Subject: Steerable crawler for our large sewers

We run and repair our own sewer inspection vans, and we need a steerable pipe inspection crawler that works on a tether. Our present machines can't steer round debris in large pipes, and a dead one has to be dug out. We expect the design to be built about 100 times a year for us and other operators. We aim to pay about €30,000 each, without reel and surface unit.

It has to work in round pipes from 600 to 1,500 mm. Up to 750 mm the camera must be able to look along the middle of the pipe, and reach that height within 20 seconds. It must zoom 10x, turn without end about the pipe's axis, and look at least 120 degrees to either side of straight ahead. The crawler also carries our pipe-wall radar (120 x 110 x 40 mm, 0.45 kg, 5 V, 4 W), which looks upward and can't see through metal. Leave 1 kg in hand for later equipment.

Dragging 450 m of tether takes 220 N. We want 8 m/min at that pull, and 16 m/min when the pull is light. It must pass over debris 75 mm high.

The surface unit gives 120 V DC, 2 A. The tether ends in a 12-pin underwater plug and two 5 mm pulling wires. If the crawler fails, the reel pulls it home with up to 900 N, so the wheels mustn't hold it back.

It works under water in sewage: IP68, and every sealed part has to pass our 1 bar air test. It goes down the manhole on a rope, with nobody below to hook or unhook anything. Two people lift it from the van, so 55 kg is the limit.

Our own fitters do the repairs with hand tools. Wheel bearings and seals wear fastest, and changing one set should take under an hour.

**Design reasoning**

**What the pipe and the tether ask**

The crawler must pull 220 N, turn on the spot, clear 75 mm, and fit a 600 mm circle with the radar on board. It also hangs on a rope, and may be dragged home dead at 900 N. I take 470 N as its weight for every load, which is 48 kg.

**Wheels and width**

Tracks would steer well, but they wear in grit and are slow to change. Four tyres of the trolley size 4.10-4 are cheap and 267 mm across. The middle axles carry 94 mm wheels, which reach 5 mm below the belly, so a ridge under the middle meets a driven wheel first. They stand 86 mm off the floor. With 200 mm tyres that would be 53 mm, too little.

The radar housing is 182 mm wide, and its lowest 5 mm sink between the tyres when the camera is down. With a track of 294 mm, the tyres' inner walls stand 8 mm outside it on each side. The crawler is then 390 mm wide and 372 mm high.

**One motor a side, and a way home without it**

A motor in each wheel would need four sealed motors. I use one bought 60 W gearmotor a side. Spur gears of 29 teeth, module 1.25, link the axles. Their pitch diameter of 36.25 mm goes four times into the 145 mm axle pitch, so all three axles turn the same way. A chain would need tensioning.

Low gear is 103 x 2 x 2 x 29/17 = 703:1. It gives 18 N·m a side at 11 rpm, so 2 x 18 / 0.1335 = 270 N at the tyres. A turn on the spot at a friction of 0.7 needs at most 0.7 x 470 x 0.145 / 0.294 = 162 N a side, or 22 N·m. Rolling drag adds 1 N·m. That is over the rating and within a tenth of the 25 N·m peak, so such turns must be short, and are to be tested; if they stall, low gear must be lower.

A worm drive would hold on slopes, but it would also lock the wheels of a dead crawler. I use bevel gears and a two-speed gearbox with a neutral. A dog ring on each output shaft takes the low gear, neither, or the high gear. One self-locking actuator moves both rings through springs, so either side can wait for its dogs.

**A heavy hull**

Pulling 220 N with 470 N of weight needs a friction of 0.47. Aluminium would take two thirds of the hull's weight away, low down where it helps most. Body, side covers and rear housing are brass, which cuts fast and needs no coating that stones could scratch. The belly plate is brass too, so sewage finds no galvanic pair between it and the body; bolted-on aluminium relies on its anodising, which scratches and screws break, so it must get insulating gaskets and sleeves that the model lacks.

At 1 bar the 4 mm belly plate spans 78 mm between its screw rows: 0.1 x 78² / 8 over 4² / 6 gives 29 MPa.

**Raising the camera**

In a 750 mm pipe the tyres ride up the walls, and the camera's axis must stand 337 mm above the tyres' lowest line. A mast wouldn't fold low enough, and a scissor lift has more pivots to wear. Four parallel links keep the camera level. At 200 mm long they take its axis from 172 to 371 mm; 150 mm links would stop at 322.

Camera, radar and saddle weigh about 99 N, the spare kilogram 10 N and the links' share 7 N. At 0.2 m this asks 23.2 N·m, against 25 rated. A gearmotor straight on the shaft would need a brake to hold that. Instead a 10 x 2 lead screw pushes a crank 20 mm from the shaft, with at most 25 / 0.02 = 1,250 N. Its thread rises at 4 degrees and locks itself. Needle thrust bearings take the push.

**Hanging on a rope**

The lifting point has to be above the crawler, so it sits on the raised part. If the chassis hung through the links, it would put (470 - 99) x 0.2 = 74 N·m on a lift drive that peaks at 32.

So the lifting bail carries two hooks. The rope's pull swings it 15 degrees, and the hooks pass under pins on the chassis. After 2 mm of rise they carry the chassis past the lift. Each pin sees 186 N, 4 mm from its tab: 35 MPa in 6 mm of stainless steel. When the rope goes slack, the bail falls back and opens the hooks, with nobody below.

The pulling wires end in shackles on an 8 mm pin. Each pulls with 450 N, 7.5 mm from the bracket's ear, which gives 67 MPa.

**A head that turns without end**

Two like 3 W gearmotors move the head, one through an 18:54 gear pair, the other through a 14:28 belt. I allow about 0.5 N·m for seal drag and off-centre mass on each axis, against 1.5 N·m rated for rotation and 1 N·m for pan. A slip ring carries the leads through the rotation. A second, in the pan pivot, keeps the pan from twisting any lead. Two 5 mm leads climb the right rear link with slack for the whole stroke.

**Water out, air in**

Flat joints have O-rings in milled grooves. The seals of axles, rotation and pan have a lip each way, because the air test pushes outward and sewage pushes inward. The slow lift shaft has O-rings. The radar looks through an acetal cover.

**Making a hundred a year for the price**

Castings would need patterns, would risk leaking through pores, and would still be machined at every seat. At 100 a year I mill the housings from block, turn the shafts, and laser-cut the sheet parts and links. Pockets therefore have corner radii a cutter can reach, and seats that must line up are cut in one set-up. The wheel drives' spur gears are hobbed and case-hardened. The price also favours bought motors, bevel gears, rims and bearings, and repeated pieces: six equal axles, two equal head guards.

**Assembly and repair**

The gearbox is built on the bench and lifted into the belly. Idlers and side covers follow, then the axles, electronics, rear housing, lift, saddle with camera, and wheels.

Each axle comes as a cartridge with its bearing, seal and gear. The gear is 38.8 mm across and passes a 40 mm hole in the cover. A fitter takes off wheel and hub, undoes four screws, and draws the cartridge out. Leads into the rear housing and the lift part at keyed plugs, no two alike.

**Check against the brief**

- Pipes from 600 mm: met. Lowered, the crawler needs a circle of about 465 mm.
- Camera in the middle up to 750 mm: met, 371 mm against 337.
- Raising time: met. Even if 5.5 degrees a second is the links' fastest rate, the nut makes its 22 mm to the 337 mm height at 1.9 mm/s, in 12 s of the 20 allowed.
- View: met, 140 degrees each way for the 120 asked, and endless rotation, with a 10x zoom module.
- Radar and 1 kg spare: both fit, but with less than a tenth of lift torque in hand: they need 23.2 N·m of the 25 rated. The weights are estimates, and stronger links would add to them, so the lift is to be tested with the full load; if its motor overheats, a stronger one must go in.
- Pull: the drive gives 270 N less about 15 N of rolling drag. Grip on slime is to be tested; ballast up to 55 kg lowers the friction needed only to 220 / 540 = 0.41, and below that the tyres must change. Fully under water the full pull is missed: four tyres of about 3.3 litres float off 130 N of weight, and the housings more. Brass ballast up to the mass limit, itself under water, gives back only (55 - 47.8) x 9.81 x (1 - 1/8.5) = 62 N, so I ask the buyer what pull is needed there.
- Speed: met, 9.2 and 18.4 m/min against 8 and 16.
- Debris: met, 86 mm under the small wheels and 83 mm under the hanging shackles.
- Supply: all peaks together take 7.4 A x 24 V = 178 W through a 200 W converter, against 240 W at the surface. The loss in 450 m of tether is to be tested.
- Pulling home: the pin holds 900 N even on one wire, with 900 x 55.5 / 63 x 7.5 / 50.3 = 118 MPa against about 200 at yield. Neutral needs power to engage; dead in gear, the motors should drag with about 70 N, to be tested. Even locked wheels in a 600 mm pipe would skid at 0.7 x 470 / cos 39° + 220 = 643 N, tether included. Shifting under full torque would take about 230 N a side at a friction of 0.1, more than the 400 N actuator has for both, so the controller switches the motors off before it shifts.
- IP68 and 1 bar: to be tested; for IP68 I ask the buyer the depth and time. With a 5 mm wall, the radar cover's flat top would see 0.47 x 0.1 x 150² / 5² = 42 MPa in acetal. That is too near its yield of about 65 MPa for an air test with people beside it. The whole dome is therefore 8 mm thick, for 0.47 x 0.1 x 144² / 8² = 15 MPa; this costs the lift about 0.5 N·m, and the radar must be tried through it. The bought junction box has no port for the air test, so a purge valve is screwed into its front wall.
- Rope: the hooks work only with the camera down. If the crawler is hoisted with it part raised, the lift takes up to 74 N·m, and a jerk could yield the shaft's ends. These ends, and all else in the lift that then carries the chassis, must be sized for that jerk with the safety factor of lifting gear; this has to be worked out, and may cost weight. The model below still lacks this, and can't be released without it. On the bail alone it hangs about 64 degrees nose up, and the rope's own hook must be worked in and out of the bail's wire loop from above. Both are to be tried in a real manhole; if they fail, the bail must move rearward and its loop be stiffened.
- Mass: met, estimated at 41.8 kg; a piece-by-piece sum gives 47.8, of 55 allowed.
- Bearing change under an hour: to be timed. The needle bearing at the axle's inner end stays in the hull and needs a puller.
- Price: not costed, which must be done before release. Milled housings without tooling, bought drives and repeated pieces serve it.

design.py (build123d, millimetres) builds the pieces and their assembly, and ends with product, the parts list, where each made piece names the folder of its shop programs. Its other words: bodies: what moves as one, the first standing still; joins: how the copies of a body hold; joints: a tree, each at 0 in the pose drawn; stops: copies that meet at the end of a range; loops: pins that close a linkage; couples: gears, screws, belts and cables; rolls: how it runs on the floor; springs: their two ends; cables: drawn only; order: each copy with the way it comes from, and how far; show: about six seconds of the product at work; along: threaded on before the wire is fixed; yearly: how many are made in a year; spec: the ratings, loads, sizes and flows of such a product; drives: what moves each axis; tools: tool points with their payload. Part 1 of 5:

FILE: design.py
"""Steerable pipe inspection crawler: six driven axles, four-bar lift, pan and rotate camera."""

import math
from contextlib import contextmanager

from build123d import *


X, Y, Z = Vector(1, 0, 0), Vector(0, 1, 0), Vector(0, 0, 1)
CUT = Mode.SUBTRACT
SIDES = {"left": 1, "right": -1}

# ---- Standards
PITCH = {2: 0.4, 2.5: 0.45, 3: 0.5, 4: 0.7, 5: 0.8, 6: 1, 8: 1.25, 12: 1.5}
CLEAR = {2: 2.4, 2.5: 2.9, 3: 3.4, 4: 4.5, 5: 5.5, 6: 6.6, 8: 9}
CAP_HEAD = {2: 3.8, 2.5: 4.5, 3: 5.5, 4: 7, 5: 8.5, 6: 10}
SUNK_HEAD = 2.24  # ISO 10642, times the thread
BEARINGS = {"6004": (20, 42, 12), "6804": (20, 32, 7), "6801": (12, 21, 5), "688": (8, 16, 5)}
NEEDLES = {"HK0810": (8, 12, 10), "HK1010": (10, 14, 10), "HK1210": (12, 16, 10)}  # drawn cup needle bearings
CIRCLIPS = {8: (6, 12, 0.7), 12: (11.5, 16, 1), 20: (19, 23.6, 1.2)}  # groove, outside, thickness: on 8 an E-type DIN 6799, which has no lugs; the others DIN 471
E_CLIP_MOUTH, E_CLIP_PLAY = 5.1, 0.05
PIVOT_THREAD_L = 11  # ISO 7379: the M6 end of a shoulder screw
CORD, GROOVE_W, GROOVE_H = 1.78, 2.4, 1.35  # O-ring cord and its groove
RUN, PIN_PLAY, TIGHT, P7, LEAD_IN = 0.04, 0.05, 0.03, 0.02, 0.5  # running play, play of a pin, interference, undersize of a seat for a bearing or dowel, chamfer
HEX_PLAY, SLIDE_PLAY, END_PLAY, PIN_ROOM = 0.15, 0.25, 0.2, 0.6  # across the flats of a hardened hexagon, of a hardened spline that slides, beside a gear, and under a dowel

# ---- Chassis: origin in the middle of the front axle, the robot faces -y
TYRE_D, AXLE_PITCH, HALF_TRACK = 267, 145, 147
AXLES = {"front": 0, "middle": AXLE_PITCH, "rear": 2 * AXLE_PITCH}
FRONT, REAR, DECK, KEEL = -38, 386, 38, -38
CORE, FLANK = 43, 57  # half widths of the body, and over its side covers
CHIN_Z, CHIN_Y, BROW_R, EDGE_R = -17.5, -21, 6, 4
CRADLE_R, RIB_R, CAP_BED_R, BLEND_R = 35, 33.3, 37, 4.5
CRADLE = [(41.8, FRONT - 1), (CRADLE_R, -30.5), (CRADLE_R, 49, BLEND_R), (RIB_R, 51.5), (RIB_R, 73.5), (CRADLE_R, 76, BLEND_R),
          (CRADLE_R, 157, BLEND_R), (RIB_R, 159.5), (RIB_R, 170), (CRADLE_R, 172.5, BLEND_R), (CRADLE_R, 201),
          (CAP_BED_R, 204, BLEND_R), (CAP_BED_R, 231, BLEND_R), (24, 240, BLEND_R), (0, 240)]
PAD_L, PAD_T, PAD_ANGLE, PADS_Y = 75, 2, 150, (-28, 79)
BAY, BAY_R, BAY_FRONT, BAY_STEP, BAY_REAR, BAY_LOW, BAY_HIGH = 33, 8.5, -10, 242.5, 375, -3, 28
BELLY_T = 4
BELLY_Z = KEEL - BELLY_T
BELLY_SCREWS = [(s * 38.8, 4 + 45 * k) for s in (1, -1) for k in range(9)] + [(s * 18, y) for s in (1, -1) for y in (-16, 381)]
COVER_SCREWS = [(-26, 28.5), (72.5, -28.5), (217.5, -28.5)] + [(y, z) for y in (40, 100, 190, 250, 330, 374) for z in (28.5, -28.5)]
GEAR_ROOM, GEAR_ROOM_X = 20.3, 53.4  # half height and floor of a side cover's pocket
GREASE_Y, GREASE_Z, GREASE_DEPTH = [(13, 132), (158, 277), (303, 334)], (8.5, 19.5), 7  # pockets in the body's flanks, behind the gears
PLUGS_X, PLUGS_TOP, PLUG_FRONT_Z = 49.5, (-13, 57, 88), 20
TAB_Y, TAB_W, TAB_T, TAB_Z, TAB_SCREWS_Z, TAB_EYE_Z = 70, 24, 5, (20, 62), 29, 53
TAB_SCREWS = [(TAB_Y + s * 6, TAB_SCREWS_Z) for s in (1, -1)]
CATCH_PIN = (6, 14)  # it stands out of each tab's eye, for the bail's hook
HUMP, HUMP_FLAT, HUMP_FOOT, HUMP_BROW, HUMP_SHOULDER, HUMP_TOP = 39.5, 19.5, 243, 264, 54.5, 74.5
HUMP_RECESS = (30.5, 50, 283, 355, 4.5)
HUMP_ROOM, HUMP_LOFT, LOFT_CEILING = (-26, 26, 261, 376, 6.5), (-17, 17, 270, 372, 6.5), 69
HUMP_CEILING, HUMP_SEAT, GLAND_Z, GLANDS_X, ELBOW_REACH = 62, 52, 51, (-18, 0, 18), 19
HUMP_SCREWS = [(s * 34, y) for s in (1, -1) for y in (275, 318, 360)]
RISER_Y, RISER, HARNESS_WINDOW, LIFT_RISER, LIFT_RISER_D = 268, (26, 8), (24, 11), (9, 345), 11  # cable ways, wide enough for the leads' plugs
HARNESS_PLUGS = {  # diameter, length and front end of each in-line plug; no two have the same poles or keys
    "Supply": (10.5, 30, (0, 310, 63.5)), "Data": (7, 22, (-21.5, 300, 46.5)), "Camera": (9, 28, (-18, 318, 55)), "Junction box": (9, 28, (18, 318, 52)), "Lift": (9, 28, (21.5, 336, 82.5))}
BRICK_Y, BRICK_H = 14.5, 12.7
BRICK = (-29.2, 29.2, BRICK_Y - 18.4, BRICK_Y + 18.4, 2)  # quarter brick, 58.4 x 36.8, screws at 47.2 x 26.2
BRICK_SCREWS = [(s * 23.6, BRICK_Y + t * 13.1) for s in (1, -1) for t in (1, -1)]
BRICK_Z, FUSE_D, FUSE_L, FUSE_CLIP, FUSE_CLIP_T = BAY_LOW - BRICK_H, 10, 38, BRICK_SCREWS[2], 1
FUSE_AT = (FUSE_CLIP[0] + FUSE_D, -1, BRICK_Z - FUSE_CLIP_T - FUSE_D / 2)
EARTH_SCREW, STAR_T, TERMINAL_T, TERMINAL_L = (-21, 268), 0.5, 0.8, 12
RESISTOR, RESISTOR_T, RESISTOR_SCREW, BRAKE_PLUG = (-5.2, 5.2, -3.2, 13), 3.2, (-13, 49), (15, -39)  # TO-220, on the bay's ceiling over the drive board, and its plug on that board
DRIVE_BOARD, DRIVE_BOARD_Y, CAMERA_BOARD, LINK_BOARD = (62, 90), 83, (38, 110), (80, 44)
DRIVE_PLUGS = {"Lift": (-26.5, 20), "Junction box": (-26.5, 0), "Shift": (26.5, 27), "Camera": (26.5, 8), "Tether": (26.5, -10.5)}
BOARD_T, BOARD_INSET, BOARD_HOLE, POST_H = 1.6, 4.5, {3: 3.2, 4: 4.3}, 6
WHEEL_BRIDGES, GAP_PAD = [(-12, 29), (9, 29)], (-19, 19, 24, 34)  # on the drive board

# ---- Wheel drives
TRAIN_MODULE, TRAIN_TEETH, TRANSFER_TEETH, PINION_TEETH, TRAIN_W, TRAIN_X = 1.25, 29, 23, 17, 10, CORE + END_PLAY
TRAIN_STEP = TRAIN_MODULE * TRAIN_TEETH
IDLERS_Y = [k * TRAIN_STEP for k in (1, 2, 3, 5, 6, 7)]
TRANSFER_Y = AXLES["rear"] + TRAIN_MODULE * (TRAIN_TEETH + TRANSFER_TEETH) / 2
PINION_Y = TRANSFER_Y + TRAIN_MODULE * (TRANSFER_TEETH + PINION_TEETH) / 2
BACKLASH = 0.1
IDLER_PIN, IDLER_PIN_X, IDLER_PINS_Y = (10, 20), 35.2, [*IDLERS_Y, TRANSFER_Y]  # bearing rollers, ground to length
JOURNAL_D, AXLE_HEX, AXLE_D, SHOULDER_D, AXLE_SEAL, FLANGE_D, GEAR_RECESS = 12, 14, 20, 22, (24, 35, 7), 40, (21, 1.2)
AXLE_BEARING_X, AXLE_SEAL_X, FLANGE_X, HUB_X, DRIVE_PINS = 55, 68.3, 75.7, 80, [(s * 15.5, 0) for s in (1, -1)]
SHOULDER_X, AXLE_HEX_X = AXLE_BEARING_X + BEARINGS["6004"][2], (TRAIN_X + GEAR_RECESS[1], TRAIN_X + TRAIN_W - GEAR_RECESS[1])
CARRIER_D, CARRIER_T, CARRIER_PILOT, CARRIER_NOSE = 66, 4.5, 50, 49
CARRIER_SCREWS = [(29 * math.cos(math.radians(a)), 29 * math.sin(math.radians(a))) for a in (60, 120, 240, 300)]
BEVEL_MODULE, BEVEL_TEETH, BEVEL_FACE, BEVEL_HEX, THRUST_WASHER = 1.5, (16, 32), 9, (8, 10), (24, 1.5, 12.1)
MID_RIB, MID_RIB_Y, MID_RIB_Z, MID_SEAT = 10.5, 335.5, -10.4, 0.5  # in the bay; it carries the inner ends of the pinion shafts
BEVEL_WHEEL_X = (MID_RIB + 0.3, BAY - THRUST_WASHER[1])

# ---- Two-speed gearbox
SHAFT_X, BOX_CENTRES, BOX_W, BUSH_ID, BUSH_OD, BUSH_L, WAIST_D = 16.5, 21, 7, 10, 14, 11, 11.5
LOW_GEAR, HIGH_GEAR, LOW_SHIFT = (14, 28), (21, 21), 0.3
MOTOR_PLATE_Y, BEARING_PLATE_Y, PLATE_HALF = (251.5, 262.5), (310, 320), 29.5
BEAM, BEAM_Z, DADO = 20, 21, 1.5
MOTOR_PLATE_SCREWS, BEARING_PLATE_SCREWS, PLATE_BOLTS = (12, -12), (6, -6), (15, -15)  # x; the bolts pass through deck and beam
BEAM_SCREWS, BEAM_DOWELS = [(s * 15, 277) for s in (1, -1)], [(s * 15, 296) for s in (1, -1)]
GEARHEAD_PILOT, GEARHEAD_SCREWS = (16, 3), [(s * 9.2, t * 9.2) for s in (1, -1) for t in (1, -1)]
INPUT_Y, MOTOR_PIN_Y, MOTOR_SHAFT_L, OUTPUT_Y = 255.5, 269.3, 22, 252
BEVEL_PINION_Y = (BEARING_PLATE_Y[1] + 0.5 + END_PLAY, 331)
NEUTRAL_Y, SHIFT, RING_L, RING_D, RING_GROOVE_D = 290.8, 12, 10.6, 28, 23  # the dog ring, which slides on a cross between the two gears
CROSS_L, CROSS_W, CROSS_R, DOG_H, DOG_R, DOG_PLAY = 17.2, 8, 9.2, 2.7, 6.5, 6  # the dogs enter within 6 degrees either way of each arm
GEAR_GAP = CROSS_L / 2 + END_PLAY + DOG_H
LOW_Y, HIGH_Y, RING_Y = NEUTRAL_Y + GEAR_GAP, NEUTRAL_Y - GEAR_GAP, NEUTRAL_Y + SHIFT / 2  # the gears' inner faces, and the ring in low gear
ROD_X, ROD_Z, ROD_Y, ROD = 25.5, 18.8, 257, (5, 60)
FORK_T, FORK_SLEEVE, LOST_MOTION, EAR_T, YOKE_Z, LUG, LUG_TOP = 4, (7, 15), 2.5, 3, (15.5, 20.5), 8, 31
EAR_GAP = FORK_SLEEVE[1] / 2 + LOST_MOTION
FORK_SPRING = {"wire": 0.9, "outer": 9.5, "active_coils": 2.5, "free_length": 12, "fitted_length": EAR_GAP - FORK_T / 2}
ACTUATOR_Y, ACTUATOR_Z, ACTUATOR_TOP, ACTUATOR_FOOT, DECK_WINDOW = (302, 360), 34, 58, (-18, 18, 324, 346, 3), (-8.5, 8.5, 278, 364, 4.5)
ACTUATOR_SCREWS = [(s * 13.5, y) for s in (1, -1) for y in (329, 341)]

# ---- Wheels
SPACER_D, SPACER_X, RIM_T, STUD_CIRCLE, STUD_ANGLE, STUD_L, STUD_SUNK = 89, 61, 1.5, 70, 23, 40, 13.5
STUDS, RIM_BOLTS = ([(STUD_CIRCLE / 2 * math.cos(math.radians(a + 90 * k)), STUD_CIRCLE / 2 * math.sin(math.radians(a + 90 * k))) for k in range(4)] for a in (STUD_ANGLE, STUD_ANGLE + 45))
RIM_PILOT, VALVE_ANGLE, TYRE_VALVE = 54, STUD_ANGLE + 22.5, (40, 8)  # the valve's bend: radius and distance from the wheel's middle
HUB_RECESS_X, HUB_FLOOR, END_WASHER_T = HUB_X - 3.5, HUB_X + 5, 5.5
BEAD_R, TREAD_PITCHES, LUG_H, WALL_RIB = 50.8, 18, 6.5, (94, 96.5, 43, 45.7, 0.8)  # 4 inch rim
SMALL_D, SMALL_HUB_D, SMALL_X, SMALL_LIP, SMALL_GROOVES = 94, 60, 66.5, 3.5, 20  # the lip runs 3 clear of the lift's rail
SMALL_W = HUB_X - SMALL_X

# ---- Tip-up connector
BRACKET_WEB, BRACKET_END, BRACKET_Z, BRACKET_GAP = 10, 476, (-36, 42), 31.5
BRACKET_SCREWS = [(s * 24, z) for s in (1, -1) for z in (27, -27)]
SWIVEL_Y, SWIVEL_Z, SWIVEL_D, SWIVEL_SEAT, BARREL_D, BARREL_END, TIP_UP = 440, 4, 40, 12, 32, 58, 80
SWIVEL_BUSH_D = 10  # a plastic bush keeps each stainless pivot off the aluminium
STOP_PINS = [(SWIVEL_Y + 28 * math.cos(math.radians(a)) - side * 20 * math.sin(math.radians(a)), SWIVEL_Z + 28 * math.sin(math.radians(a)) + side * 20 * math.cos(math.radians(a)))
             for a, side in ((0, -1), (TIP_UP, 1))]
SHACKLE_D, SHACKLE_GAP, SHACKLE_L, SHACKLE_X, SHACKLE_DROP = 6, 12, 24, 24, 45  # one for each wire of the bridle, hung on the lower stop pin

# ---- Lift
LINK_L, LINK_W, LINK_T, LINK_EYE, LIFT_ANGLE, LIFT_TOP = 200, 20, 10, 26, 54, 82
STOWED = -0.4  # the links' angle when the tube's straps lie on the cradle pads
PIVOT_Y, PIVOT_Z, PIVOT_STEP = 160, 64.5, (152, 26)
SHAFT_Y, SHAFT_Z = PIVOT_Y + PIVOT_STEP[0], PIVOT_Z + PIVOT_STEP[1]
FRONT_LINK_X, REAR_LINK_X, PIVOT_D, PIVOT_BUSH_D, PIVOT_BUSH_L = 45, 58.1, 8, 11, 11.8
RAIL_X, RAIL_W, RAIL_FRONT, CLEVIS_W, CLEVIS_END, CLEVIS_FLOOR = 50, 20, 149, 12.2, 179, 52
RAIL_SCREWS_Y, RAIL_SEAT, HOUSING_SCREWS_Y, HOUSING_SEAT = (215, 322), 66, (287, 374), 114.5
HOUSING_Y, HOUSING_TOP, LID, LID_T, HOUSING_HOLES = (274, 394), 122, 40.5, 6.5, [(s * 44, 107) for s in (1, -1)]
HOUSING_ROOM, HOUSING_STEP, LID_RELIEF = (-28, 28, 279.8, 386, 6.5), (284, 98), 2.8
LID_SCREWS, GREASE_PLUGS = [(s * 35, y) for s in (1, -1) for y in (281, 334, 387)], [(x, y) for x in (-10, 25) for y in (290, 367)]
LID_DOWELS = [(s * 35, 360) for s in (1, -1)]  # they take the lead screw's thrust out of the lid
HAUNCH, HAUNCH_Y, HAUNCH_BLEND = 63, 345, 6.5  # the housing is wider behind the rear links
SEAM_W, SEAM_DEPTH, HOUSING_SEAM, RAIL_SEAM = 1.2, 0.4, 285, 272.5
NOTCH, NOTCH_DEPTH, HULL_VALVE = (-45, -14, 70, 95, 4.5), 6, (-33, 87)  # the valve's cap stands clear of the notch, in line for a straight chuck
AIR_WAY_Y, AIR_WAY_D = 292, 3  # from the valve into the housing's room, and on by the lift's cable way into the body
AIR_WAY_L, AIR_WAY_SPOT = 4.5, (10, 2.5)  # its drill starts on a spot face: diameter, and offset toward the room
LIFT_JOURNALS = {"left": 14, "right": 16}  # the shaft goes in from the right, and its hexagon follows the thinner journal
LIFT_HEX, LIFT_SQUARE, LIFT_PLAY, LIFT_BUSH_WALL, LIFT_BUSH_L = 14, 10, 0.08, 2, 12
LIFT_SEAL_X = FLANK - LIFT_BUSH_L - 1.8
LIFT_RAMP_L, LIFT_RAMP_H = 1.5, 0.5  # an 18 degree lead-in for the O-ring on each journal (ISO 3601-2), its edges rounded by polishing
CRANK_ARM, CRANK_LEAD, CRANK_L, CRANK_W, CRANK_GAP, CRANK_HUB = 20, 51, 32, 27.4, 18, 10.5
NUT_SIZE, TRUNNION_D, TRUNNION_ROOT, SLIDE_BLOCK, BLOCK_PLAY = 16, 9, 1, (16, 12), 0.12
SCREW_X, SCREW_Z, SCREW_D, SCREW_LEAD, LIFT_TEETH = -13, SHAFT_Z + CRANK_ARM, 10, 2, 25  # Tr10 x 2
NOSE_LUG_Y, STOP_BLOCK_Y, BULKHEAD_Y = (280.5, 286.5), 339.7, (353, 364.2)  # the nut ends 1 mm short of lug and block
LIFT_MOTOR_X, SCREW_BUSH, JOURNAL_BUSH = SCREW_X + LIFT_TEETH, (6, 9.5, 6), (10, 12, 10)
GUIDES, GUIDE = [(s * 4, 8.8) for s in (1, -1)], (5, 65)  # two rods over the lead screw take the crank's push across it
THRUST_BEARING, COLLAR = (10, 22, 3.1), (20, 3)  # one bearing on each side of the screw's collar
COLLAR_Y = BULKHEAD_Y[1] - THRUST_BEARING[2] - PIN_PLAY - COLLAR[1]
THRUST_Y = (COLLAR_Y - PIN_PLAY - THRUST_BEARING[2], BULKHEAD_Y[1] - THRUST_BEARING[2])
CLAMP, CLAMP_T, CLAMP_HOLES = (-14.6, 14.6, -12, 12, 3.6), 4, [(s * 11, t * 8.3) for s in (1, -1) for t in (1, -1)]  # from the lead screw's axis
CLAMP_SCREWS = [(SCREW_X + u, SCREW_Z + v) for u, v in CLAMP_HOLES]
LIFT_MOTOR_SCREWS = [(LIFT_MOTOR_X, SCREW_Z + s * 8.5) for s in (1, -1)]
LIMIT_SWITCH, LIMIT_SLOT, LIMIT_SKIN, LUG_FOOT, NUT_MAGNET = (4, 1.5, 3), (5.4, 2, 3.7), 0.8, 101, (4.6, 6.2)  # a flat Hall switch faces each magnet of the nut, behind a skin
LIMITS_Y = (NOSE_LUG_Y[1] - LIMIT_SKIN - LIMIT_SLOT[1] / 2, STOP_BLOCK_Y + LIMIT_SKIN + LIMIT_SLOT[1] / 2)
LIMIT_X, LIMIT_Z = SCREW_X + NUT_MAGNET[0], LUG_FOOT + LIMIT_SLOT[2] - LIMIT_SWITCH[2]


def nut_y(angle):
    """Where the lift's nut stands with the links at this angle above level."""
    return SHAFT_Y + CRANK_ARM * math.tan(math.radians(angle + CRANK_LEAD - 90))


# ---- Saddle: origin on the camera's axis, under the front links' upper pivot
HANG, CHEEK_X, CHEEK_T, CHEEK_Y, CHEEK_Z, LOBE_Z = 25, 40, 8, (-14, 180), (12, 44), 62
CHEEK_FACE = CHEEK_X + CHEEK_T / 2
UPPER_PIVOTS = [(0, HANG), (PIVOT_STEP[0], HANG + PIVOT_STEP[1])]
BRIDGES_Y, BRIDGE_W, BRIDGE_SCREW_Z, STRAP_W, STRAP_T, STRAP_BEND, GRIP_SCREW_Y = (65, 147), 30, 34, 20, 1.5, 1.5, -9
SHELF_SCREWS_Y, ARM_SCREWS_Y, SENSOR_SCREWS_Y = (9, 16.5), (164, 174), (215, 290)
CHEEK_NOTCH = (21, 46, 26, CHEEK_Z[1] + 5, 2)
CATCH_Y, CATCH_Z = TAB_Y - PIVOT_Y + LINK_L, round(TAB_EYE_Z - PIVOT_Z + HANG - LINK_L * math.sin(math.radians(STOWED)), 1)  # the catch pins, with the lift stowed
BAIL_PIVOT, BAIL_Y, BAIL_H, BAIL_WIRE, STOP_SLEEVE = (CATCH_Y, 46), (73, 97), 18, (28, 50), (10, 8, 5)
BAIL_SCREWS = [(y, CHEEK_Z[1] + BAIL_H / 2) for y in (BAIL_Y[0] + 6, BAIL_Y[1] - 6)]
HOOK_SWING, BAIL_SWING, BAIL_LUG_Y = 15, 18, (100, 115)  # the hooks meet the catch pins; with the lift raised, the bail goes on to a lug of each cheek
HOOK_X, HOOK_T, HOOK_W, HOOK_TOE, HOOK_BUSH_D = FLANK + TAB_T + 1.5, 5, 10, 4, 10
HOOK_RISE, HOOK_LIP = 2, 0.8  # the saddle rises so far, within the lift's backlash, until each pin lies in its seat behind this lip
STUB_COLLAR, STUB_JOURNAL = REAR_LINK_X - 1.1 - CHEEK_FACE, PIVOT_BUSH_L + 0.2
BOX_SIZE, BOX_AT, BOX_LID, BOX_WALL, SHELF_T, BOX_GLAND_Z = (115, 65, 55), (13, 19.5), 14, 3, 4, 23
BOX_OUTLET, OUTLET_REACH, OUTLET_L = (-15, 28), 20.5, 16  # an angled outlet leads the left cable back, clear of the front tyre when the lift is down
BOX_VALVE = (0, 25)  # x and z in the box's front wall, where the air test's chuck reaches it straight
BOX_SCREWS = [(s * 51.5, t * 26) for s in (1, -1) for t in (1, -1)]
SENSOR = (-91, 91, 144, 424, 28)
SENSOR_Z, SENSOR_SEAM, SENSOR_RIM, SENSOR_TOP, SENSOR_WALL, SENSOR_FLOOR, SENSOR_BILGE, FLANGE_T = 90, 123, 149, 200, 15, 11, 12, 6
RIM_INSET, RIM_FIRST, RIM_PITCH, BRIM_EDGE = 7, 179, (32, 35), 2
DOME_INSET, DOME_R, DOME_WALL, DOME_CORNER = 11, 32, 8, 30
RIM_SCREWS = ([(RIM_PITCH[0] * k, y) for k in range(-2, 3) for y in (SENSOR[2] + RIM_INSET, SENSOR[3] - RIM_INSET)]
              + [(s * (SENSOR[1] - RIM_INSET), RIM_FIRST + RIM_PITCH[1] * k) for s in (1, -1) for k in range(7)])
FIN_SLOTS_Y = [RIM_FIRST + RIM_PITCH[1] * k / 4 for k in range(2, 23) if k % 4]  # in groups between the screws
FRONT_SLOTS_X, SLOT_W, SLOT_DEPTH, SLOT_TOP = (43, 52), 5, 3, 121
PORT, PORT_SCREWS, PORT_T = (-12, 34, 101, 121, 4), [(x, z) for x in (-5, 27) for z in (106, 116)], 3
SENSOR_SCREW, SENSOR_PLUG, PORT_HOLE = (-53, 96), (-72, 254), (sum(PORT[:2]) / 2, sum(PORT[2:4]) / 2)
SENSOR_RELIEF, RELIEF_H = (-44, 44, 310, 440, 6.5), 4  # it clears the lift housing's lid when the lift is down
SENSOR_POCKETS = [(-29, 29, 164, 304)] + [(*x, *y) for x in ((47, 72), (-72, -47)) for y in ((164, 230), (266, 328), (344, 404))]
RADAR, RADAR_H, RADAR_SCREWS, SENSOR_BOARD_Y = (-60, 60, 232, 342, 4), 40, [(s * 54, y) for s in (1, -1) for y in (238, 336)], 192

TWIN_X, TIES, INLINE_PLUG, MARKER = -80, [(224, -71), (141, 21)], ((24, 131, 80), (66, 131, 74)), ((-75, 228, 38.5), (-75, 246, 36))

# ---- Camera tube, in the saddle's frame
TUBE_D, TUBE_WALL, TUBE_Y, SPIGOT_D = 63.5, 3, (-19, 250), 58
NOSE_Y, CAP_D, CAP_L, CAP_SPIGOT, CAP_BOSS, CAP_PLUG_Z = (-27, 7), 72, 18, 22, 60, 45
TUBE_SCREW_IN, TUBE_SEAL_IN, TUBE_SCREW_ANGLES = 6, 15, (90, 210, 330)
MOUTH_D, MOUTH_L, MOUTH_RAMP = 59.2, 9.5, 2.2  # the O-rings pass the screw holes untouched, and are squeezed by a ramp behind them
ROTATE_SEAL, NOSE_BEARING_Y = (24, 32, 5), NOSE_Y[0] + 7
ROTATE_MODULE, ROTATE_TEETH, ROTATE_W, ROTATE_GEAR_Y, TRAY_Y, TRAY_T, TRAY_Z, TRAY_END = 0.5, (18, 54), 7, 16, 27, 2, -20, 215
ROTATE_CENTRES = ROTATE_MODULE * sum(ROTATE_TEETH) / 2 + PIN_PLAY
TRAY_DOWEL, TRAY_DOWELS, TRAY_DOWEL_SUNK, MOTOR_PILOT = (3, 30), [(s * 21, 0) for s in (1, -1)], 7, 9.5  # two dowels and the motor's reamed seat fix the gears' centres
TRAY_SLOT = (4, TRAY_DOWEL[0] + P7)  # the second dowel stands in a slot that points at the first
TRAY_POSTS, CAMERA_BOARD_Y, SMALL_MOTOR_SCREW, SLIP_RING_EAR, STANDOFF_HOLE = [(s * 21, t * 8) for s in (1, -1) for t in (1, -1)], 150, 7.5, 10, 4.2
INDEX, INDEX_Y, INDEX_D, INDEX_L, INDEX_PLUG = (7.6, -7.6), ROTATE_GEAR_Y + ROTATE_W + 1.2, 4, 12, (14, -39)  # the switch that finds upright

# ---- Fork and head: origin where the pan axis crosses the camera's axis
PAN_Y, ROLL, PAN_RANGE = -142, 26, 140
FORK_VALVE = (14, 86)  # off the middle, toward the belt's guard
PAN_STOP_R, PAN_STOP_X, PAN_STOP_W = 20, 28, 3.4
FORK_GAP, ARM_T, ARM_H, ARM_FRONT, BASE_Y, BASE_H, FORK_BACK = 34, 7, 30, -30, (61, 102), 31, 110
ARM_FACE = FORK_GAP + ARM_T
MOTOR_ROOM, PAN_MOTOR_Y, PAN_SEAL, PAN_BEARING_X = (68, 96, -13, 13, 6.5), 78.9, (15, 21, 5), 35
PULLEY_TEETH, BELT_PITCH, BELT_W, BELT_TOOTH, BELT_BACK, PULLEY_W, PULLEY_SCREW = (14, 28), 3, 6, 1.2, 1.2, 7.1, 2.6  # a belt of 74 teeth
TENSIONER_SCREW, THROW, TENSIONER_L = (59.5, 2.8), 1.5, 7.4  # a ball bearing on an eccentric bush tightens the belt
TENSIONER = (TENSIONER_SCREW[0] + THROW, TENSIONER_SCREW[1])
BELT_ROOM, BELT_ROOM_X = (-15.5, 91, -15, 15, 14.5), 48.6
ROTOR_PLUG, HEAD_PLUG = (5.2, 20, (0, 132, 0)), (4.6, 20, (-45.5, 30, 0))  # diameter, length, front end: in the spindle and under the right guard; each passes the lined bores
PAN_STUB_BORE, SHORT_STUB_END = 6.5, PAN_BEARING_X + BEARINGS["6801"][2]  # the right stub carries no pulley, and ends with its bearing
PAN_RING, PAN_ROTOR_D, PAN_ROTOR_FLATS, PAN_ROTOR_SUNK = (PAN_STUB_BORE - PIN_PLAY, 13.5), 4, 3, 10  # a capsule slip ring in that stub's bore
PAN_RING_X = SHORT_STUB_END - PAN_RING[1]
STAY_W, STAY_T, STAY_PLAY = 12, 1, 0.3  # it keeps the slip ring's rotor still in the fork
GUARD_R, GUARD_BROW, GUARD_TIP, GUARD_SEAT = 52, -29, -46, 43.3
GUARD_SCREWS = [(y, s * 23.5) for y in (-20, 30, 80) for s in (1, -1)]
ARM_SCREWS = [(y, s * 24) for y in (67, 95) for s in (1, -1)]
SPINDLE_SCREWS = [(s * 12.5, t * 12.5) for s in (1, -1) for t in (1, -1)]
HEAD_W, HEAD_R, HEAD_FRONT, HEAD_REAR, POD_SEAT, BAND_H, FACE_T, POD_R = 33, 51, -30, 36, -22, 22, 5, 50
FINS_Y, FIN_GAP = [-10 + 5.5 * k for k in range(7)], 2.5
ZOOM_ROOM, ZOOM_ROOM_END, ZOOM_EAR, STUB_SEAT = (-22, 22, -17, 17, 6.5), 32, 19.5, 28.5
LAMPS, LAMP_POCKET, WINDOW_D, WINDOW_T = [(s * 12.5, 36.5) for s in (1, -1)], 8, 20, 2
LAMP_LEAD_R, INSULATOR_H = 5, 2
REFLECTOR_PLAY = 0.3  # under each lamp's window, which only its O-ring presses against the pod
LEAD_SPOT_D, LEAD_SPOT_DEPTH = 5, 2.2  # a spot face squares the start of each slanted hole for a lamp's leads
POD_SCREWS, FACE_SCREWS = [(27.5, 30), (0, 45.3), (-27.5, 30)], [(s * 29, t * 10) for s in (1, -1) for t in (1, -1)]


# ================================================================ Features
def at(origin, z=Z, x=None):
    return Location(Plane(origin=origin, x_dir=x, z_dir=z))


def on_x(x, points):
    return [(x, y, z) for y, z in points]


def on_y(y, points):
    return [(x, y, z) for x, z in points]


def on_z(z, points):
    return [(x, y, z) for x, y in points]


def rect(u0, u1, v0, v1, r=0):
    return [(u0, v0, r), (u1, v0, r), (u1, v1, r), (u0, v1, r)]


def grown(box, by):
    u0, u1, v0, v1, r = box
    return u0 - by, u1 + by, v0 - by, v1 + by, r + by


def both(half):
    """A whole outline from its right half."""
    return [*half, *[(-u, *rest) for u, *rest in reversed(half) if u]]


def outline(plane, corners):
    """A polygon; a third number rounds that corner."""
    with BuildSketch(plane) as sketch:
        Polygon(*[tuple(c[:2]) for c in corners], align=None)
        for u, v, r in (c for c in corners if len(c) > 2 and c[2]):
            fillet(sketch.vertices().sort_by_distance((u, v, 0))[0], r)
    return sketch.sketch


def across(way, level):
    """The sketch plane across an axis: (y, z), (x, z) or (x, y)."""
    return Plane(origin=way * level, x_dir=Y if way == X else X, z_dir=-Y if way == Y else way)


def prism(way, start, end, corners, mode=Mode.ADD):
    extrude(outline(across(way, start), corners), end - start, dir=way, mode=mode)


def turned(profile, mode=Mode.ADD, place=Location()):
    """Revolves (radius, height) corners about the z axis of place."""
    plane = Plane(place)
    revolve(outline(Plane(plane.origin, plane.x_dir, -plane.y_dir), profile), Axis(plane.origin, plane.z_dir), mode=mode)


def rods(points, way, d, length, mode=Mode.ADD):
    with Locations(*[at(p, way) for p in points]):
        Cylinder(d / 2, length, align=(Align.CENTER, Align.CENTER, Align.MIN), mode=mode)


def holes(points, way, d, depth):
    rods(points, way, d, depth, CUT)


def cones(points, way, d, to_d):
    with Locations(*[at(p, way) for p in points]):
        Cone(d / 2, to_d / 2, (d - to_d) / 2, align=(Align.CENTER, Align.CENTER, Align.MIN), mode=CUT)


def seats(points, way, d, depth):
    """Bores with a lead-in."""
    holes(points, way, d, depth)
    cones(points, way, d + 2 * LEAD_IN, d)


def tapped(points, way, m, reach, pitch=None):
    """Blind threads for screws that reach so far in."""
    pitch = pitch or PITCH[m]
    holes(points, way, m, reach + 1.6 * pitch)
    holes(points, way, m - pitch, reach + 3.3 * pitch)


def countersunk(points, way, m, through):
    holes(points, way, CLEAR[m], through)
    cones(points, way, SUNK_HEAD * m, CLEAR[m])


def counterbored(points, way, m, sunk, through, d=None):
    holes(points, way, CLEAR[m], through)
    holes(points, way, d or CAP_HEAD[m] + 1, sunk)


def seal_groove(way, face, into, path):
    """An O-ring's groove along a rounded rectangle; into is +1 or -1 along the axis."""
    plane = across(way, face)
    band = outline(plane, rect(*grown(path, GROOVE_W / 2))) - outline(plane, rect(*grown(path, -GROOVE_W / 2)))
    extrude(band, GROOVE_H, dir=way * into, mode=CUT)


def slots(plane, centres, length, width, depth, angle=0):
    with BuildSketch(plane) as sketch:
        with Locations(*centres):
            SlotOverall(length, width, rotation=angle)
    extrude(sketch.sketch, -depth, mode=CUT)


def flats(af, start, end):
    """A hexagon on a shaft, with a lead-in at its start."""
    hexagon(af, start, end)
    turned([(af / 2, start), (af, start), (af, start + af / 2)], CUT)


def hexagon(af, start, end, mode=Mode.ADD):
    prism(Z, start, end, [(af / math.sqrt(3) * math.cos(k * math.pi / 3), af / math.sqrt(3) * math.sin(k * math.pi / 3)) for k in range(6)], mode)


def polar(r, angle):
    return r * math.cos(angle), r * math.sin(angle)


def flank(module, teeth, shift=0.0, backlash=BACKLASH):
    """(radius, half the tooth's angle) from root to tip of a 20 degree involute tooth."""
    alpha, pitch_r = math.radians(20), module * teeth / 2
    base, root, tip = pitch_r * math.cos(alpha), pitch_r + module * (shift - 1.25), pitch_r + module * (shift + 1)
    half = (math.pi * module / 2 + 2 * shift * module * math.tan(alpha) - backlash) / (2 * pitch_r) + math.tan(alpha) - alpha
    start = max(base, root + 0.3 * module)
    angle = lambda r: half - math.tan(math.acos(base / r)) + math.acos(base / r)
    return [(root, angle(start) + 0.12 * module / root), *[(r, angle(r)) for r in (start, (2 * start + tip) / 3, tip)]]


def spur(module, teeth, start, width, shift=0.0, phase=0.0):
    """Spur teeth about z, one of them on +x."""
    root, low, mid, tip = flank(module, teeth, shift, BACKLASH * module)
    pitch = 2 * math.pi / teeth
    with BuildLine() as tooth:
        for s in (-1, 1):
            Line(polar(root[0], s * root[1]), polar(low[0], s * low[1]))
            ThreePointArc(*[polar(r, s * t) for r, t in (low, mid, tip)])
        ThreePointArc(*[polar(tip[0], s * tip[1]) for s in (-1, 0, 1)])
        ThreePointArc(*[polar(root[0], t) for t in (root[1], pitch / 2, pitch - root[1])])
    rim = Wire([edge.rotate(Axis.Z, (k + phase) * 360 / teeth) for k in range(teeth) for edge in tooth.edges()])
    extrude(Face(rim).moved(Pos(0, 0, start)), width, dir=Z)


def bevel(teeth, mate, phase=0.0):
    """Straight bevel teeth, apex at the origin, one of them on +x. Gives the root cone's inner and outer corner."""
    cone, length = math.atan2(teeth, mate), BEVEL_MODULE * math.hypot(teeth, mate) / 2
    back, inner = length * math.tan(cone), 1 - BEVEL_FACE / length
    place = lambda u, v: Vector(length * math.sin(cone) + u * math.cos(cone), v, length * math.cos(cone) - u * math.sin(cone))
    side = [(r * math.cos(t) - back, r * math.sin(t)) for r, t in flank(BEVEL_MODULE, teeth / math.cos(cone), backlash=0.2)]
    side = [(side[0][0] - 0.4, side[0][1]), *side[1:]]
    rim = [place(u, -v) for u, v in side] + [place(u, v) for u, v in reversed(side)]
    tooth = Solid.make_loft([Wire.make_polygon([p * f for p in rim]) for f in (inner, 1)], ruled=True)
    with PolarLocations(0, teeth, phase * 360 / teeth):
        add(tooth)
    root = place(-1.25 * BEVEL_MODULE, 0)
    return (root.X * inner, root.Z * inner), (root.X, root.Z)


def stepped(steps, bore=0.0, edge=LEAD_IN):
    """A shaft from (diameter, from, to) steps, chamfered at both ends; a fourth number is the diameter at which a ramp ends."""
    corners = list(dict.fromkeys(c for d, start, end, *ramp in steps for c in ((d / 2, start), ((*ramp, d)[0] / 2, end))))
    (r0, z0), (r1, z1) = corners[0], corners[-1]
    turned([(bore / 2, z0), (r0 - edge, z0), (r0, z0 + edge), *corners[1:-1], (r1, z1 - edge), (r1 - edge, z1), (bore / 2, z1)])


def ring(bore, d, start, end):
    turned(rect(bore / 2, d / 2, start, end))


def clip_groove(d, face, way, play=0.1):
    """The groove for a circlip that bears on this face; way is +1 or -1 along z."""
    root, _, thick = CIRCLIPS[d]
    turned(rect(root / 2, d, face, face + way * (thick + play)), CUT)


def board_holes(size, centre=(0, 0)):
    return [(centre[0] + s * (size[0] / 2 - BOARD_INSET), centre[1] + t * (size[1] / 2 - BOARD_INSET)) for s in (1, -1) for t in (1, -1)]


def side_view(bottom):
    chin = CHIN_Y + (KEEL - bottom) * (CHIN_Y - FRONT) / (CHIN_Z - KEEL)
    return [(FRONT, DECK, BROW_R), (FRONT, CHIN_Z), (chin, bottom), (REAR, bottom), (REAR, DECK)]


GEAR_POCKET = (-GEAR_ROOM, PINION_Y + 14, -GEAR_ROOM, GEAR_ROOM, GEAR_ROOM - 0.5)
SENSOR_ROOM = grown(SENSOR, -SENSOR_WALL)
SEAL_PATHS = {"Side cover": grown(GEAR_POCKET, 3), "Rear housing": grown(HUMP_ROOM, 2.4), "Lift cover": grown(HOUSING_ROOM, 2.4), "Sensor": grown(SENSOR_ROOM, 3),
              "Fork arm": grown(MOTOR_ROOM, 2.5), "Guard": grown(BELT_ROOM, 2.7), "Face plate": grown(ZOOM_ROOM, 2.3), "Belly": grown((-BAY, BAY, BAY_FRONT, BAY_REAR, BAY_R), 2.2)}


# ================================================================ Chassis
def make_body():
    with BuildPart() as part:
        prism(X, -CORE, CORE, side_view(KEEL))
        turned([(0, FRONT - 1), *CRADLE], CUT, at((0, 0, DECK), Y, -Z))
        prism(Z, KEEL, MID_RIB_Z, rect(-BAY, BAY, BAY_FRONT, BAY_REAR, BAY_R), CUT)
        for front, ceiling in ((BAY_FRONT, BAY_LOW), (BAY_STEP, BAY_HIGH)):
            prism(Z, KEEL, ceiling, both([(BAY, front, BAY_R), (BAY, BAY_REAR, BAY_R), (MID_RIB, BAY_REAR, BAY_R), (MID_RIB, MID_RIB_Y, 2)]), CUT)
        seal_groove(Z, KEEL, 1, SEAL_PATHS["Belly"])
        for s in (1, -1):
            seats([(s * CORE, y, 0) for y in (*AXLES.values(), PINION_Y)], -s * X, NEEDLES["HK1210"][1] - P7, CORE - BAY + 1.5)
            holes([(s * MID_SEAT, PINION_Y, 0)], s * X, NEEDLES["HK0810"][1] - P7, MID_RIB - MID_SEAT)
            seats([(s * CORE, y, 0) for y in IDLER_PINS_Y], -s * X, IDLER_PIN[0] - P7, CORE - IDLER_PIN_X)
            tapped(on_x(s * CORE, COVER_SCREWS), -s * X, 4, 5)
            for y in GREASE_Y:
                for t in (1, -1):
                    prism(X, s * CORE, s * (CORE - GREASE_DEPTH), rect(*y, *[t * z for z in GREASE_Z], 4.5), CUT)
        holes([(-MID_RIB, PINION_Y, 0)], X, NEEDLES["HK0810"][0] + 1, 2 * MID_RIB)
        tapped(on_z(KEEL, BELLY_SCREWS), Z, 3, 6)
        tapped(on_z(BAY_LOW, board_holes(DRIVE_BOARD, (0, DRIVE_BOARD_Y))), Z, 4, 7)
        tapped(on_z(BAY_LOW, BRICK_SCREWS), Z, 3, 7.5)
        tapped(on_z(BAY_LOW, [RESISTOR_SCREW]), Z, 3, 8 - RESISTOR_T)
        tapped(on_z(DECK, [EARTH_SCREW]), -Z, 4, 5.5)
        tapped(on_z(DECK, HUMP_SCREWS + ACTUATOR_SCREWS), -Z, 3, 6)
        for points, d in ((BEAM_SCREWS, CLEAR[4]), (plate_screws(BEARING_PLATE_Y, PLATE_BOLTS), CLEAR[5]), (BEAM_DOWELS, 4 + P7)):
            holes(on_z(DECK, points), -Z, d, DECK - BAY_HIGH)
        slots(Plane.XY.offset(DECK), [(0, RISER_Y)], *RISER, DECK - BAY_HIGH)
        prism(Z, BAY_HIGH, DECK, rect(*DECK_WINDOW), CUT)
        tapped(on_y(REAR, BRACKET_SCREWS), -Y, 5, 6)
    return part.part

def make_side_cover(side):
    with BuildPart() as part:
        prism(X, CORE, FLANK, side_view(BELLY_Z))
        fillet([e for e in part.faces().sort_by(Axis.X)[-1].edges() if e.center().Z > 0 and e.center().Y < REAR - 1], EDGE_R)
        prism(X, CORE, GEAR_ROOM_X, rect(*GEAR_POCKET), CUT)
        seal_groove(X, CORE, 1, SEAL_PATHS["Side cover"])
        axles = [(FLANK, y, 0) for y in AXLES.values()]
        seats(axles, -X, CARRIER_PILOT, FLANK - AXLE_BEARING_X)
        holes(axles, -X, BEARINGS["6004"][1] - 2, FLANK - GEAR_ROOM_X)  # an axle goes in with its gear
        holes([(GEAR_ROOM_X, y, 0) for y in IDLER_PINS_Y], X, IDLER_PIN[0] + PIN_PLAY, IDLER_PIN_X + IDLER_PIN[1] + PIN_ROOM - GEAR_ROOM_X)
        counterbored(on_x(FLANK, COVER_SCREWS), -X, 4, 3, FLANK - CORE, 8.5)
        tapped([(FLANK, y + u, v) for y in AXLES.values() for u, v in CARRIER_SCREWS], -X, 4, 7.5)
        tapped(on_x(FLANK, TAB_SCREWS), -X, 4, 5)
        tapped([(RAIL_X, y, DECK) for y in RAIL_SCREWS_Y], -Z, 5, 7)
        for points, way in (([(PLUGS_X, y, DECK) for y in PLUGS_TOP], -Z), ([(PLUGS_X, FRONT, PLUG_FRONT_Z)], Y)):
            tapped(points, way, 2.5, 5)
            cones(points, way, SUNK_HEAD * 2.5, 2.5)
        if side < 0:
            mirror(about=Plane.YZ, mode=Mode.REPLACE)
    return part.part


def make_belly_plate():
    with BuildPart() as part:
        prism(Z, 0, BELLY_T, rect(0.2 - CORE, CORE - 0.2, CHIN_Y + 1, REAR, 2))
        countersunk(on_z(0, BELLY_SCREWS), Z, 3, BELLY_T)
    return part.part


def make_rear_housing():
    with BuildPart() as part:
        prism(Y, HUMP_FOOT, REAR, both([(HUMP, DECK), (HUMP, HUMP_SHOULDER), (HUMP_FLAT, HUMP_TOP)]))
        prism(X, -HUMP, HUMP, [(HUMP_FOOT, DECK + 2), (HUMP_BROW, HUMP_TOP), (HUMP_FOOT, HUMP_TOP)], CUT)
        for s in (1, -1):
            prism(Z, HUMP_SEAT, HUMP_TOP, rect(*[s * x for x in HUMP_RECESS[:2]], *HUMP_RECESS[2:]), CUT)
        prism(Z, DECK, HUMP_CEILING, rect(*HUMP_ROOM), CUT)
        prism(Z, DECK, LOFT_CEILING, rect(*HUMP_LOFT), CUT)
        seal_groove(Z, DECK, 1, SEAL_PATHS["Rear housing"])
        counterbored(on_z(HUMP_TOP, HUMP_SCREWS), -Z, 3, HUMP_TOP - HUMP_SEAT, HUMP_TOP - DECK)
        holes([(x, REAR, GLAND_Z) for x in GLANDS_X], -Y, 12, 14)  # M12 x 1.5 cable glands
        holes(on_z(HUMP_TOP, [LIFT_RISER]), -Z, LIFT_RISER_D, HUMP_TOP - HUMP_CEILING)
        holes(on_z(HUMP_TOP, [LIFT_RISER]), -Z, 14 + 2 * GROOVE_W, GROOVE_H)
    return part.part


def make_cradle_pad():
    with BuildPart() as part:
        revolve(outline(Plane.XY.rotated((0, 90 - PAD_ANGLE / 2, 0)), rect(CRADLE_R - PAD_T, CRADLE_R, 0, PAD_L)), Axis.Y, PAD_ANGLE)
    return part.part


def make_strap_tab():
    with BuildPart() as part:
        prism(Z, 0, TAB_T, rect(-TAB_W / 2, TAB_W / 2, *TAB_Z, 4))
        countersunk([(y - TAB_Y, z, TAB_T) for y, z in TAB_SCREWS], -Z, 4, TAB_T)
        holes([(0, TAB_EYE_Z, 0)], Z, 6, TAB_T)
    return part.part


# ================================================================ Wheel drives
def make_axle():
    """z is the distance from the robot's middle. A ramp leads the seal's lips onto their track; the wheel's hub is screwed to the flange."""
    track = AXLE_SEAL[0]
    with BuildPart() as part:
        stepped([(JOURNAL_D, BAY + END_PLAY, AXLE_HEX_X[1]), (AXLE_D, AXLE_HEX_X[1], SHOULDER_X), (SHOULDER_D, SHOULDER_X, SHOULDER_X + 2, track), (track, SHOULDER_X + 2, FLANGE_X),
                 (FLANGE_D - RUN, FLANGE_X, HUB_X)])
        flats(AXLE_HEX, *AXLE_HEX_X)
        clip_groove(JOURNAL_D, AXLE_HEX_X[0], -1)
        clip_groove(AXLE_D, AXLE_BEARING_X, -1)
        holes(on_z(FLANGE_X, DRIVE_PINS), Z, 5 - P7, HUB_X - FLANGE_X)
        tapped([(0, 0, HUB_X)], -Z, 8, 15)
    return part.part


def make_seal_carrier():
    """It holds an axle's ball bearing and seal; z = 0 lies on the side cover."""
    r, pilot, nose, seat, seal = CARRIER_D / 2, (CARRIER_PILOT - RUN) / 2, CARRIER_NOSE / 2, (BEARINGS["6004"][1] - P7) / 2, AXLE_SEAL[1] / 2
    floor, shoulder, stop, end = (x - FLANK for x in (AXLE_BEARING_X, SHOULDER_X, AXLE_SEAL_X, AXLE_SEAL_X + AXLE_SEAL[2]))
    with BuildPart() as part:
        turned([(seat + GROOVE_W, floor + PIN_PLAY), (pilot, floor + PIN_PLAY), (pilot, 0), (r, 0), (r, CARRIER_T - LEAD_IN), (r - LEAD_IN, CARRIER_T), (nose, CARRIER_T),
                (nose, end - LEAD_IN), (nose - LEAD_IN, end), (seal + LEAD_IN, end), (seal, end - LEAD_IN), (seal, stop), (seal - 1.5, stop), (seal - 1.5, shoulder),
                (seat, shoulder), (seat, floor + GROOVE_H + 0.3), (seat + 0.3, floor + GROOVE_H), (seat + GROOVE_W, floor + GROOVE_H)])
        holes(on_z(0, CARRIER_SCREWS), Z, CLEAR[4], CARRIER_T)
    return part.part


def make_axle_gear():
    tip = TRAIN_MODULE * (TRAIN_TEETH / 2 + 1)
    with BuildPart() as part:
        spur(TRAIN_MODULE, TRAIN_TEETH, 0, TRAIN_W)
        turned([(tip - 1.5, 0), (tip + 0.5, 0), (tip + 0.5, 2)], CUT)  # this end leads into the idlers
        holes([(0, 0, 0), (0, 0, TRAIN_W - GEAR_RECESS[1])], Z, *GEAR_RECESS)
        hexagon(AXLE_HEX + HEX_PLAY, 0, TRAIN_W, CUT)
    return part.part


def make_idler(teeth=TRAIN_TEETH):
    with BuildPart() as part:
        spur(TRAIN_MODULE, teeth, 0, TRAIN_W)
        seats([(0, 0, 0)], Z, NEEDLES["HK1010"][1] - P7, TRAIN_W)
    return part.part


def make_pinion_shaft():
    """z is the distance from the robot's middle. It carries the bevel wheel between two needle bearings."""
    with BuildPart() as part:
        stepped([(NEEDLES["HK0810"][0], 0.8, BEVEL_WHEEL_X[1]), (JOURNAL_D, BEVEL_WHEEL_X[1], TRAIN_X + 1)])
        flats(BEVEL_HEX[1], BEVEL_WHEEL_X[0] + 1, BEVEL_WHEEL_X[1])
        spur(TRAIN_MODULE, PINION_TEETH, TRAIN_X, TRAIN_W)
    return part.part


def make_bevel_pinion():
    """z runs forward from the apex."""
    hub, front = (PINION_Y - y for y in BEVEL_PINION_Y)
    with BuildPart() as part:
        toe, heel = bevel(*BEVEL_TEETH, phase=0.5)
        turned([(0, front), (toe[0] - 0.5, front), toe, heel, (9.5, heel[1] + 0.6), (9.5, hub), (0, hub)])
        hexagon(BEVEL_HEX[0] + HEX_PLAY, 0, hub, CUT)
    return part.part


def make_bevel_wheel():
    front, back = (x - SHAFT_X for x in BEVEL_WHEEL_X)
    with BuildPart() as part:
        toe, heel = bevel(*reversed(BEVEL_TEETH))
        turned([(0, front), (9, front), (9, toe[1]), toe, heel, (heel[0] - 1, back), (0, back)])
        hexagon(BEVEL_HEX[1] + HEX_PLAY, front, back, CUT)
    return part.part


def make_bush(bore, d, length, flange=0.0):
    """Its bore closes by the interference when it is pressed in."""
    with BuildPart() as part:
        stepped([*([(d + 4, -flange, 0)] if flange else []), (d + TIGHT, 0, length - flange)], bore + RUN + TIGHT, 0.3)
    return part.part


# ================================================================ Two-speed gearbox
def plate_screws(plate, xs):
    return [(x, sum(plate) / 2) for x in xs]


def make_gearbox_beam():
    thick = BAY_HIGH - BEAM_Z
    with BuildPart() as part:
        prism(Z, BEAM_Z, BAY_HIGH, rect(-BEAM, BEAM, MOTOR_PLATE_Y[0], BEARING_PLATE_Y[1]))
        for plate, xs in ((MOTOR_PLATE_Y, MOTOR_PLATE_SCREWS), (BEARING_PLATE_Y, BEARING_PLATE_SCREWS)):
            prism(Z, BEAM_Z, BEAM_Z + DADO, rect(-BEAM, BEAM, plate[0] - 0.02, plate[1] + 0.02), CUT)
            countersunk(on_z(BAY_HIGH, plate_screws(plate, xs)), -Z, 4, thick)
        for points, d in ((BEAM_SCREWS, 4), (plate_screws(BEARING_PLATE_Y, PLATE_BOLTS), CLEAR[5]), (BEAM_DOWELS, 4 - P7)):
            holes(on_z(BAY_HIGH, points), -Z, d, thick)
        slots(Plane.XY.offset(BAY_HIGH), [(0, RISER_Y)], *RISER, thick)
        prism(Z, BEAM_Z, BAY_HIGH, rect(-5.5, 5.5, NEUTRAL_Y - SHIFT, NEUTRAL_Y + SHIFT, 3.5), CUT)
    return part.part


def make_bearing_plate():
    """It takes the tooth forces of both bevel pinions, and is bolted through the beam to the deck."""
    (front, rear), top = BEARING_PLATE_Y, BEAM_Z + DADO
    with BuildPart() as part:
        prism(Y, front, rear, rect(-PLATE_HALF, PLATE_HALF, -BOX_CENTRES - 11, top, 1))
        seats([(s * SHAFT_X, front, z) for s in (1, -1) for z in (0, -BOX_CENTRES)], Y, BUSH_OD, rear - front)
        holes([(s * ROD_X, front, ROD_Z) for s in (1, -1)], Y, ROD[0] + PIN_PLAY, ROD_Y + ROD[1] + PIN_ROOM - front)
        tapped(on_z(top, plate_screws(BEARING_PLATE_Y, BEARING_PLATE_SCREWS)), -Z, 4, 10.5)
        tapped(on_z(top, plate_screws(BEARING_PLATE_Y, PLATE_BOLTS)), -Z, 5, 9.5)
    return part.part


def make_motor_plate():
    (front, rear), top = MOTOR_PLATE_Y, BEAM_Z + DADO
    with BuildPart() as part:
        prism(Y, front, rear, rect(-PLATE_HALF, PLATE_HALF, -BOX_CENTRES - 14, top, 1))
        seats([(s * SHAFT_X, rear, z) for s in (1, -1) for z in (0, -BOX_CENTRES)], -Y, BUSH_OD, rear - front)
        seats([(s * SHAFT_X, front, -BOX_CENTRES) for s in (1, -1)], Y, GEARHEAD_PILOT[0] + PIN_PLAY, GEARHEAD_PILOT[1] + 0.3)
        holes([(s * SHAFT_X + u, front, v - BOX_CENTRES) for s in (1, -1) for u, v in GEARHEAD_SCREWS], Y, CLEAR[3], rear - front)
        holes([(s * ROD_X, rear, ROD_Z) for s in (1, -1)], -Y, ROD[0] - P7, rear - ROD_Y + PIN_ROOM)
        slots(across(Y, front), [(0, 0)], *HARNESS_WINDOW, rear - front, 90)
        tapped(on_z(top, plate_screws(MOTOR_PLATE_Y, MOTOR_PLATE_SCREWS)), -Z, 4, 10.5)
    return part.part


WAIST_Y, INPUT_END, OUTPUT_END = (INPUT_Y + BUSH_L + END_PLAY, BEARING_PLATE_Y[0] - 0.7), BEARING_PLATE_Y[1] + 0.5, BEVEL_PINION_Y[1] + 2.5
PINION_W, INPUT_PINIONS_Y = BOX_W - 0.6, (LOW_Y + 0.3, HIGH_Y - BOX_W + 0.3)
CROSS_Y = (NEUTRAL_Y - CROSS_L / 2, NEUTRAL_Y + CROSS_L / 2)
HIGH_HUB = HIGH_Y - OUTPUT_Y - BUSH_L - END_PLAY


def make_input_shaft():
    """It is pinned to the gearhead's shaft, and runs in a bush in each plate."""
    with BuildPart() as part:
        stepped([(BUSH_ID, INPUT_Y, WAIST_Y[0]), (WAIST_D, *WAIST_Y), (BUSH_ID, WAIST_Y[1], INPUT_END)])
        spur(1, LOW_GEAR[0], INPUT_PINIONS_Y[0], PINION_W, LOW_SHIFT, 0.5)
        spur(1, HIGH_GEAR[0], INPUT_PINIONS_Y[1], PINION_W)
        holes([(0, 0, INPUT_Y)], Z, 6.1, MOTOR_PLATE_Y[0] + MOTOR_SHAFT_L + 0.5 - INPUT_Y)
        holes([(-WAIST_D, 0, MOTOR_PIN_Y)], X, 2.5, 2 * WAIST_D)
    return part.part


def make_output_shaft():
    with BuildPart() as part:
        stepped([(BUSH_ID, OUTPUT_Y, CROSS_Y[0]), (2 * CROSS_R, *CROSS_Y), (BUSH_ID, CROSS_Y[1], BEVEL_PINION_Y[0]), (BEVEL_HEX[0], BEVEL_PINION_Y[0], OUTPUT_END)])
        with BuildSketch(Plane.XY.offset(CROSS_Y[0])) as rebates:
            with GridLocations(2 * CROSS_W, 2 * CROSS_W, 2, 2):
                Rectangle(CROSS_W, CROSS_W)
        extrude(rebates.sketch, CROSS_L, mode=CUT)
        hexagon(BEVEL_HEX[0], *BEVEL_PINION_Y)
        clip_groove(BEVEL_HEX[0], BEVEL_PINION_Y[1], 1, E_CLIP_PLAY)
    return part.part


def make_dog_gear(teeth, shift=0.0, length=BOX_W):
    """It runs free on the output shaft, always in mesh; the dog ring slides over the four dogs that stand on z = 0."""
    play = math.radians(DOG_PLAY)
    side = lambda x: ((CROSS_W + SLIDE_PLAY) / 2 - x * math.sin(play)) / math.cos(play)
    with BuildPart() as part:
        spur(1, teeth, -BOX_W, BOX_W, shift)
        rods([(0, 0, 0)], -Z, 15, length)
        with BuildSketch():
            with PolarLocations(0, 4):
                Polygon(*[(x, s * side(x)) for x, s in ((5, -1), (10, -1), (10, 1), (5, 1))], align=None)
            Circle(CROSS_R, mode=Mode.INTERSECT)
            Circle(DOG_R, mode=CUT)
        extrude(amount=DOG_H)
        seats([(0, 0, 0)], -Z, BUSH_ID + RUN, length)
    return part.part


def cross_bore():
    half, end = (CROSS_W + SLIDE_PLAY) / 2, CROSS_R + END_PLAY
    arm = [(half, -half), (end - 0.9, -half), (end, -1.6), (end, 1.6), (end - 0.9, half)]
    return [(u * c - v * s, u * s + v * c) for c, s in ((1, 0), (0, 1), (-1, 0), (0, -1)) for u, v in arm]


def make_dog_ring():
    half, groove = RING_L / 2, FORK_T / 2 + END_PLAY
    with BuildPart() as part:
        stepped([(RING_D, -half, -groove), (RING_GROOVE_D, -groove, groove), (RING_D, groove, half)])
        prism(Z, -half, half, cross_bore(), CUT)
    return part.part


def make_shift_fork():
    """x runs from the dog ring's axis to the guide rod's."""
    reach, (d, length) = math.hypot(ROD_X - SHAFT_X, ROD_Z), FORK_SLEEVE
    with BuildPart() as part:
        with BuildSketch() as blade:
            Circle(RING_D / 2 + 1)
            Rectangle(reach, d, align=(Align.MIN, Align.CENTER))
            with Locations((reach, 0)):
                Circle(FORK_SPRING["outer"] / 2)
            fillet(blade.vertices().filter_by_position(Axis.X, RING_D / 2, reach), 2.5)
            Circle(RING_GROOVE_D / 2 + END_PLAY, mode=CUT)
            split(bisect_by=Plane.YZ)
        extrude(amount=FORK_T / 2, both=True)
        rods([(reach, 0, -length / 2)], Z, d, length)
        holes([(reach, 0, -length / 2)], Z, ROD[0] + PIN_PLAY, length)
    return part.part


def make_shift_yoke():
    """It moves each fork through a pair of springs, so that one side can wait for its dogs; its ears then draw them out of gear by force."""
    (low, high), end = YOKE_Z, EAR_GAP + EAR_T
    with BuildPart() as part:
        prism(Y, -end, end, both([(ROD_X - 4.5, low), (ROD_X - 4.5, ROD_Z - 4.3), (ROD_X + 4.5, ROD_Z - 4.3), (ROD_X + 4.5, ROD_Z + 4.3), (ROD_X - 4.5, ROD_Z + 4.3), (ROD_X - 4.5, high)]))
        for s in (1, -1):
            prism(Z, 0, LUG_TOP, rect(s * (ROD_X - 7.3), s * 2 * ROD_X, -EAR_GAP, EAR_GAP, 2.5), CUT)
        prism(Z, high, LUG_TOP, rect(-LUG / 2, LUG / 2, -LUG / 2, LUG / 2))
        holes([(s * ROD_X, -end, ROD_Z) for s in (1, -1)], Y, ROD[0] + PIN_PLAY, 2 * end)
        tapped([(0, 0, LUG_TOP)], -Z, 4, 6)
    return part.part


def make_drive_motor():
    with BuildPart() as part:
        stepped([(30, -114, -50), (32, -50, 0), (GEARHEAD_PILOT[0], 0, GEARHEAD_PILOT[1])])
        holes([(0, 0, GEARHEAD_PILOT[1])], -Z, 6.1, 13)
        holes(on_z(0, GEARHEAD_SCREWS), -Z, 3, 6)
    return part.part
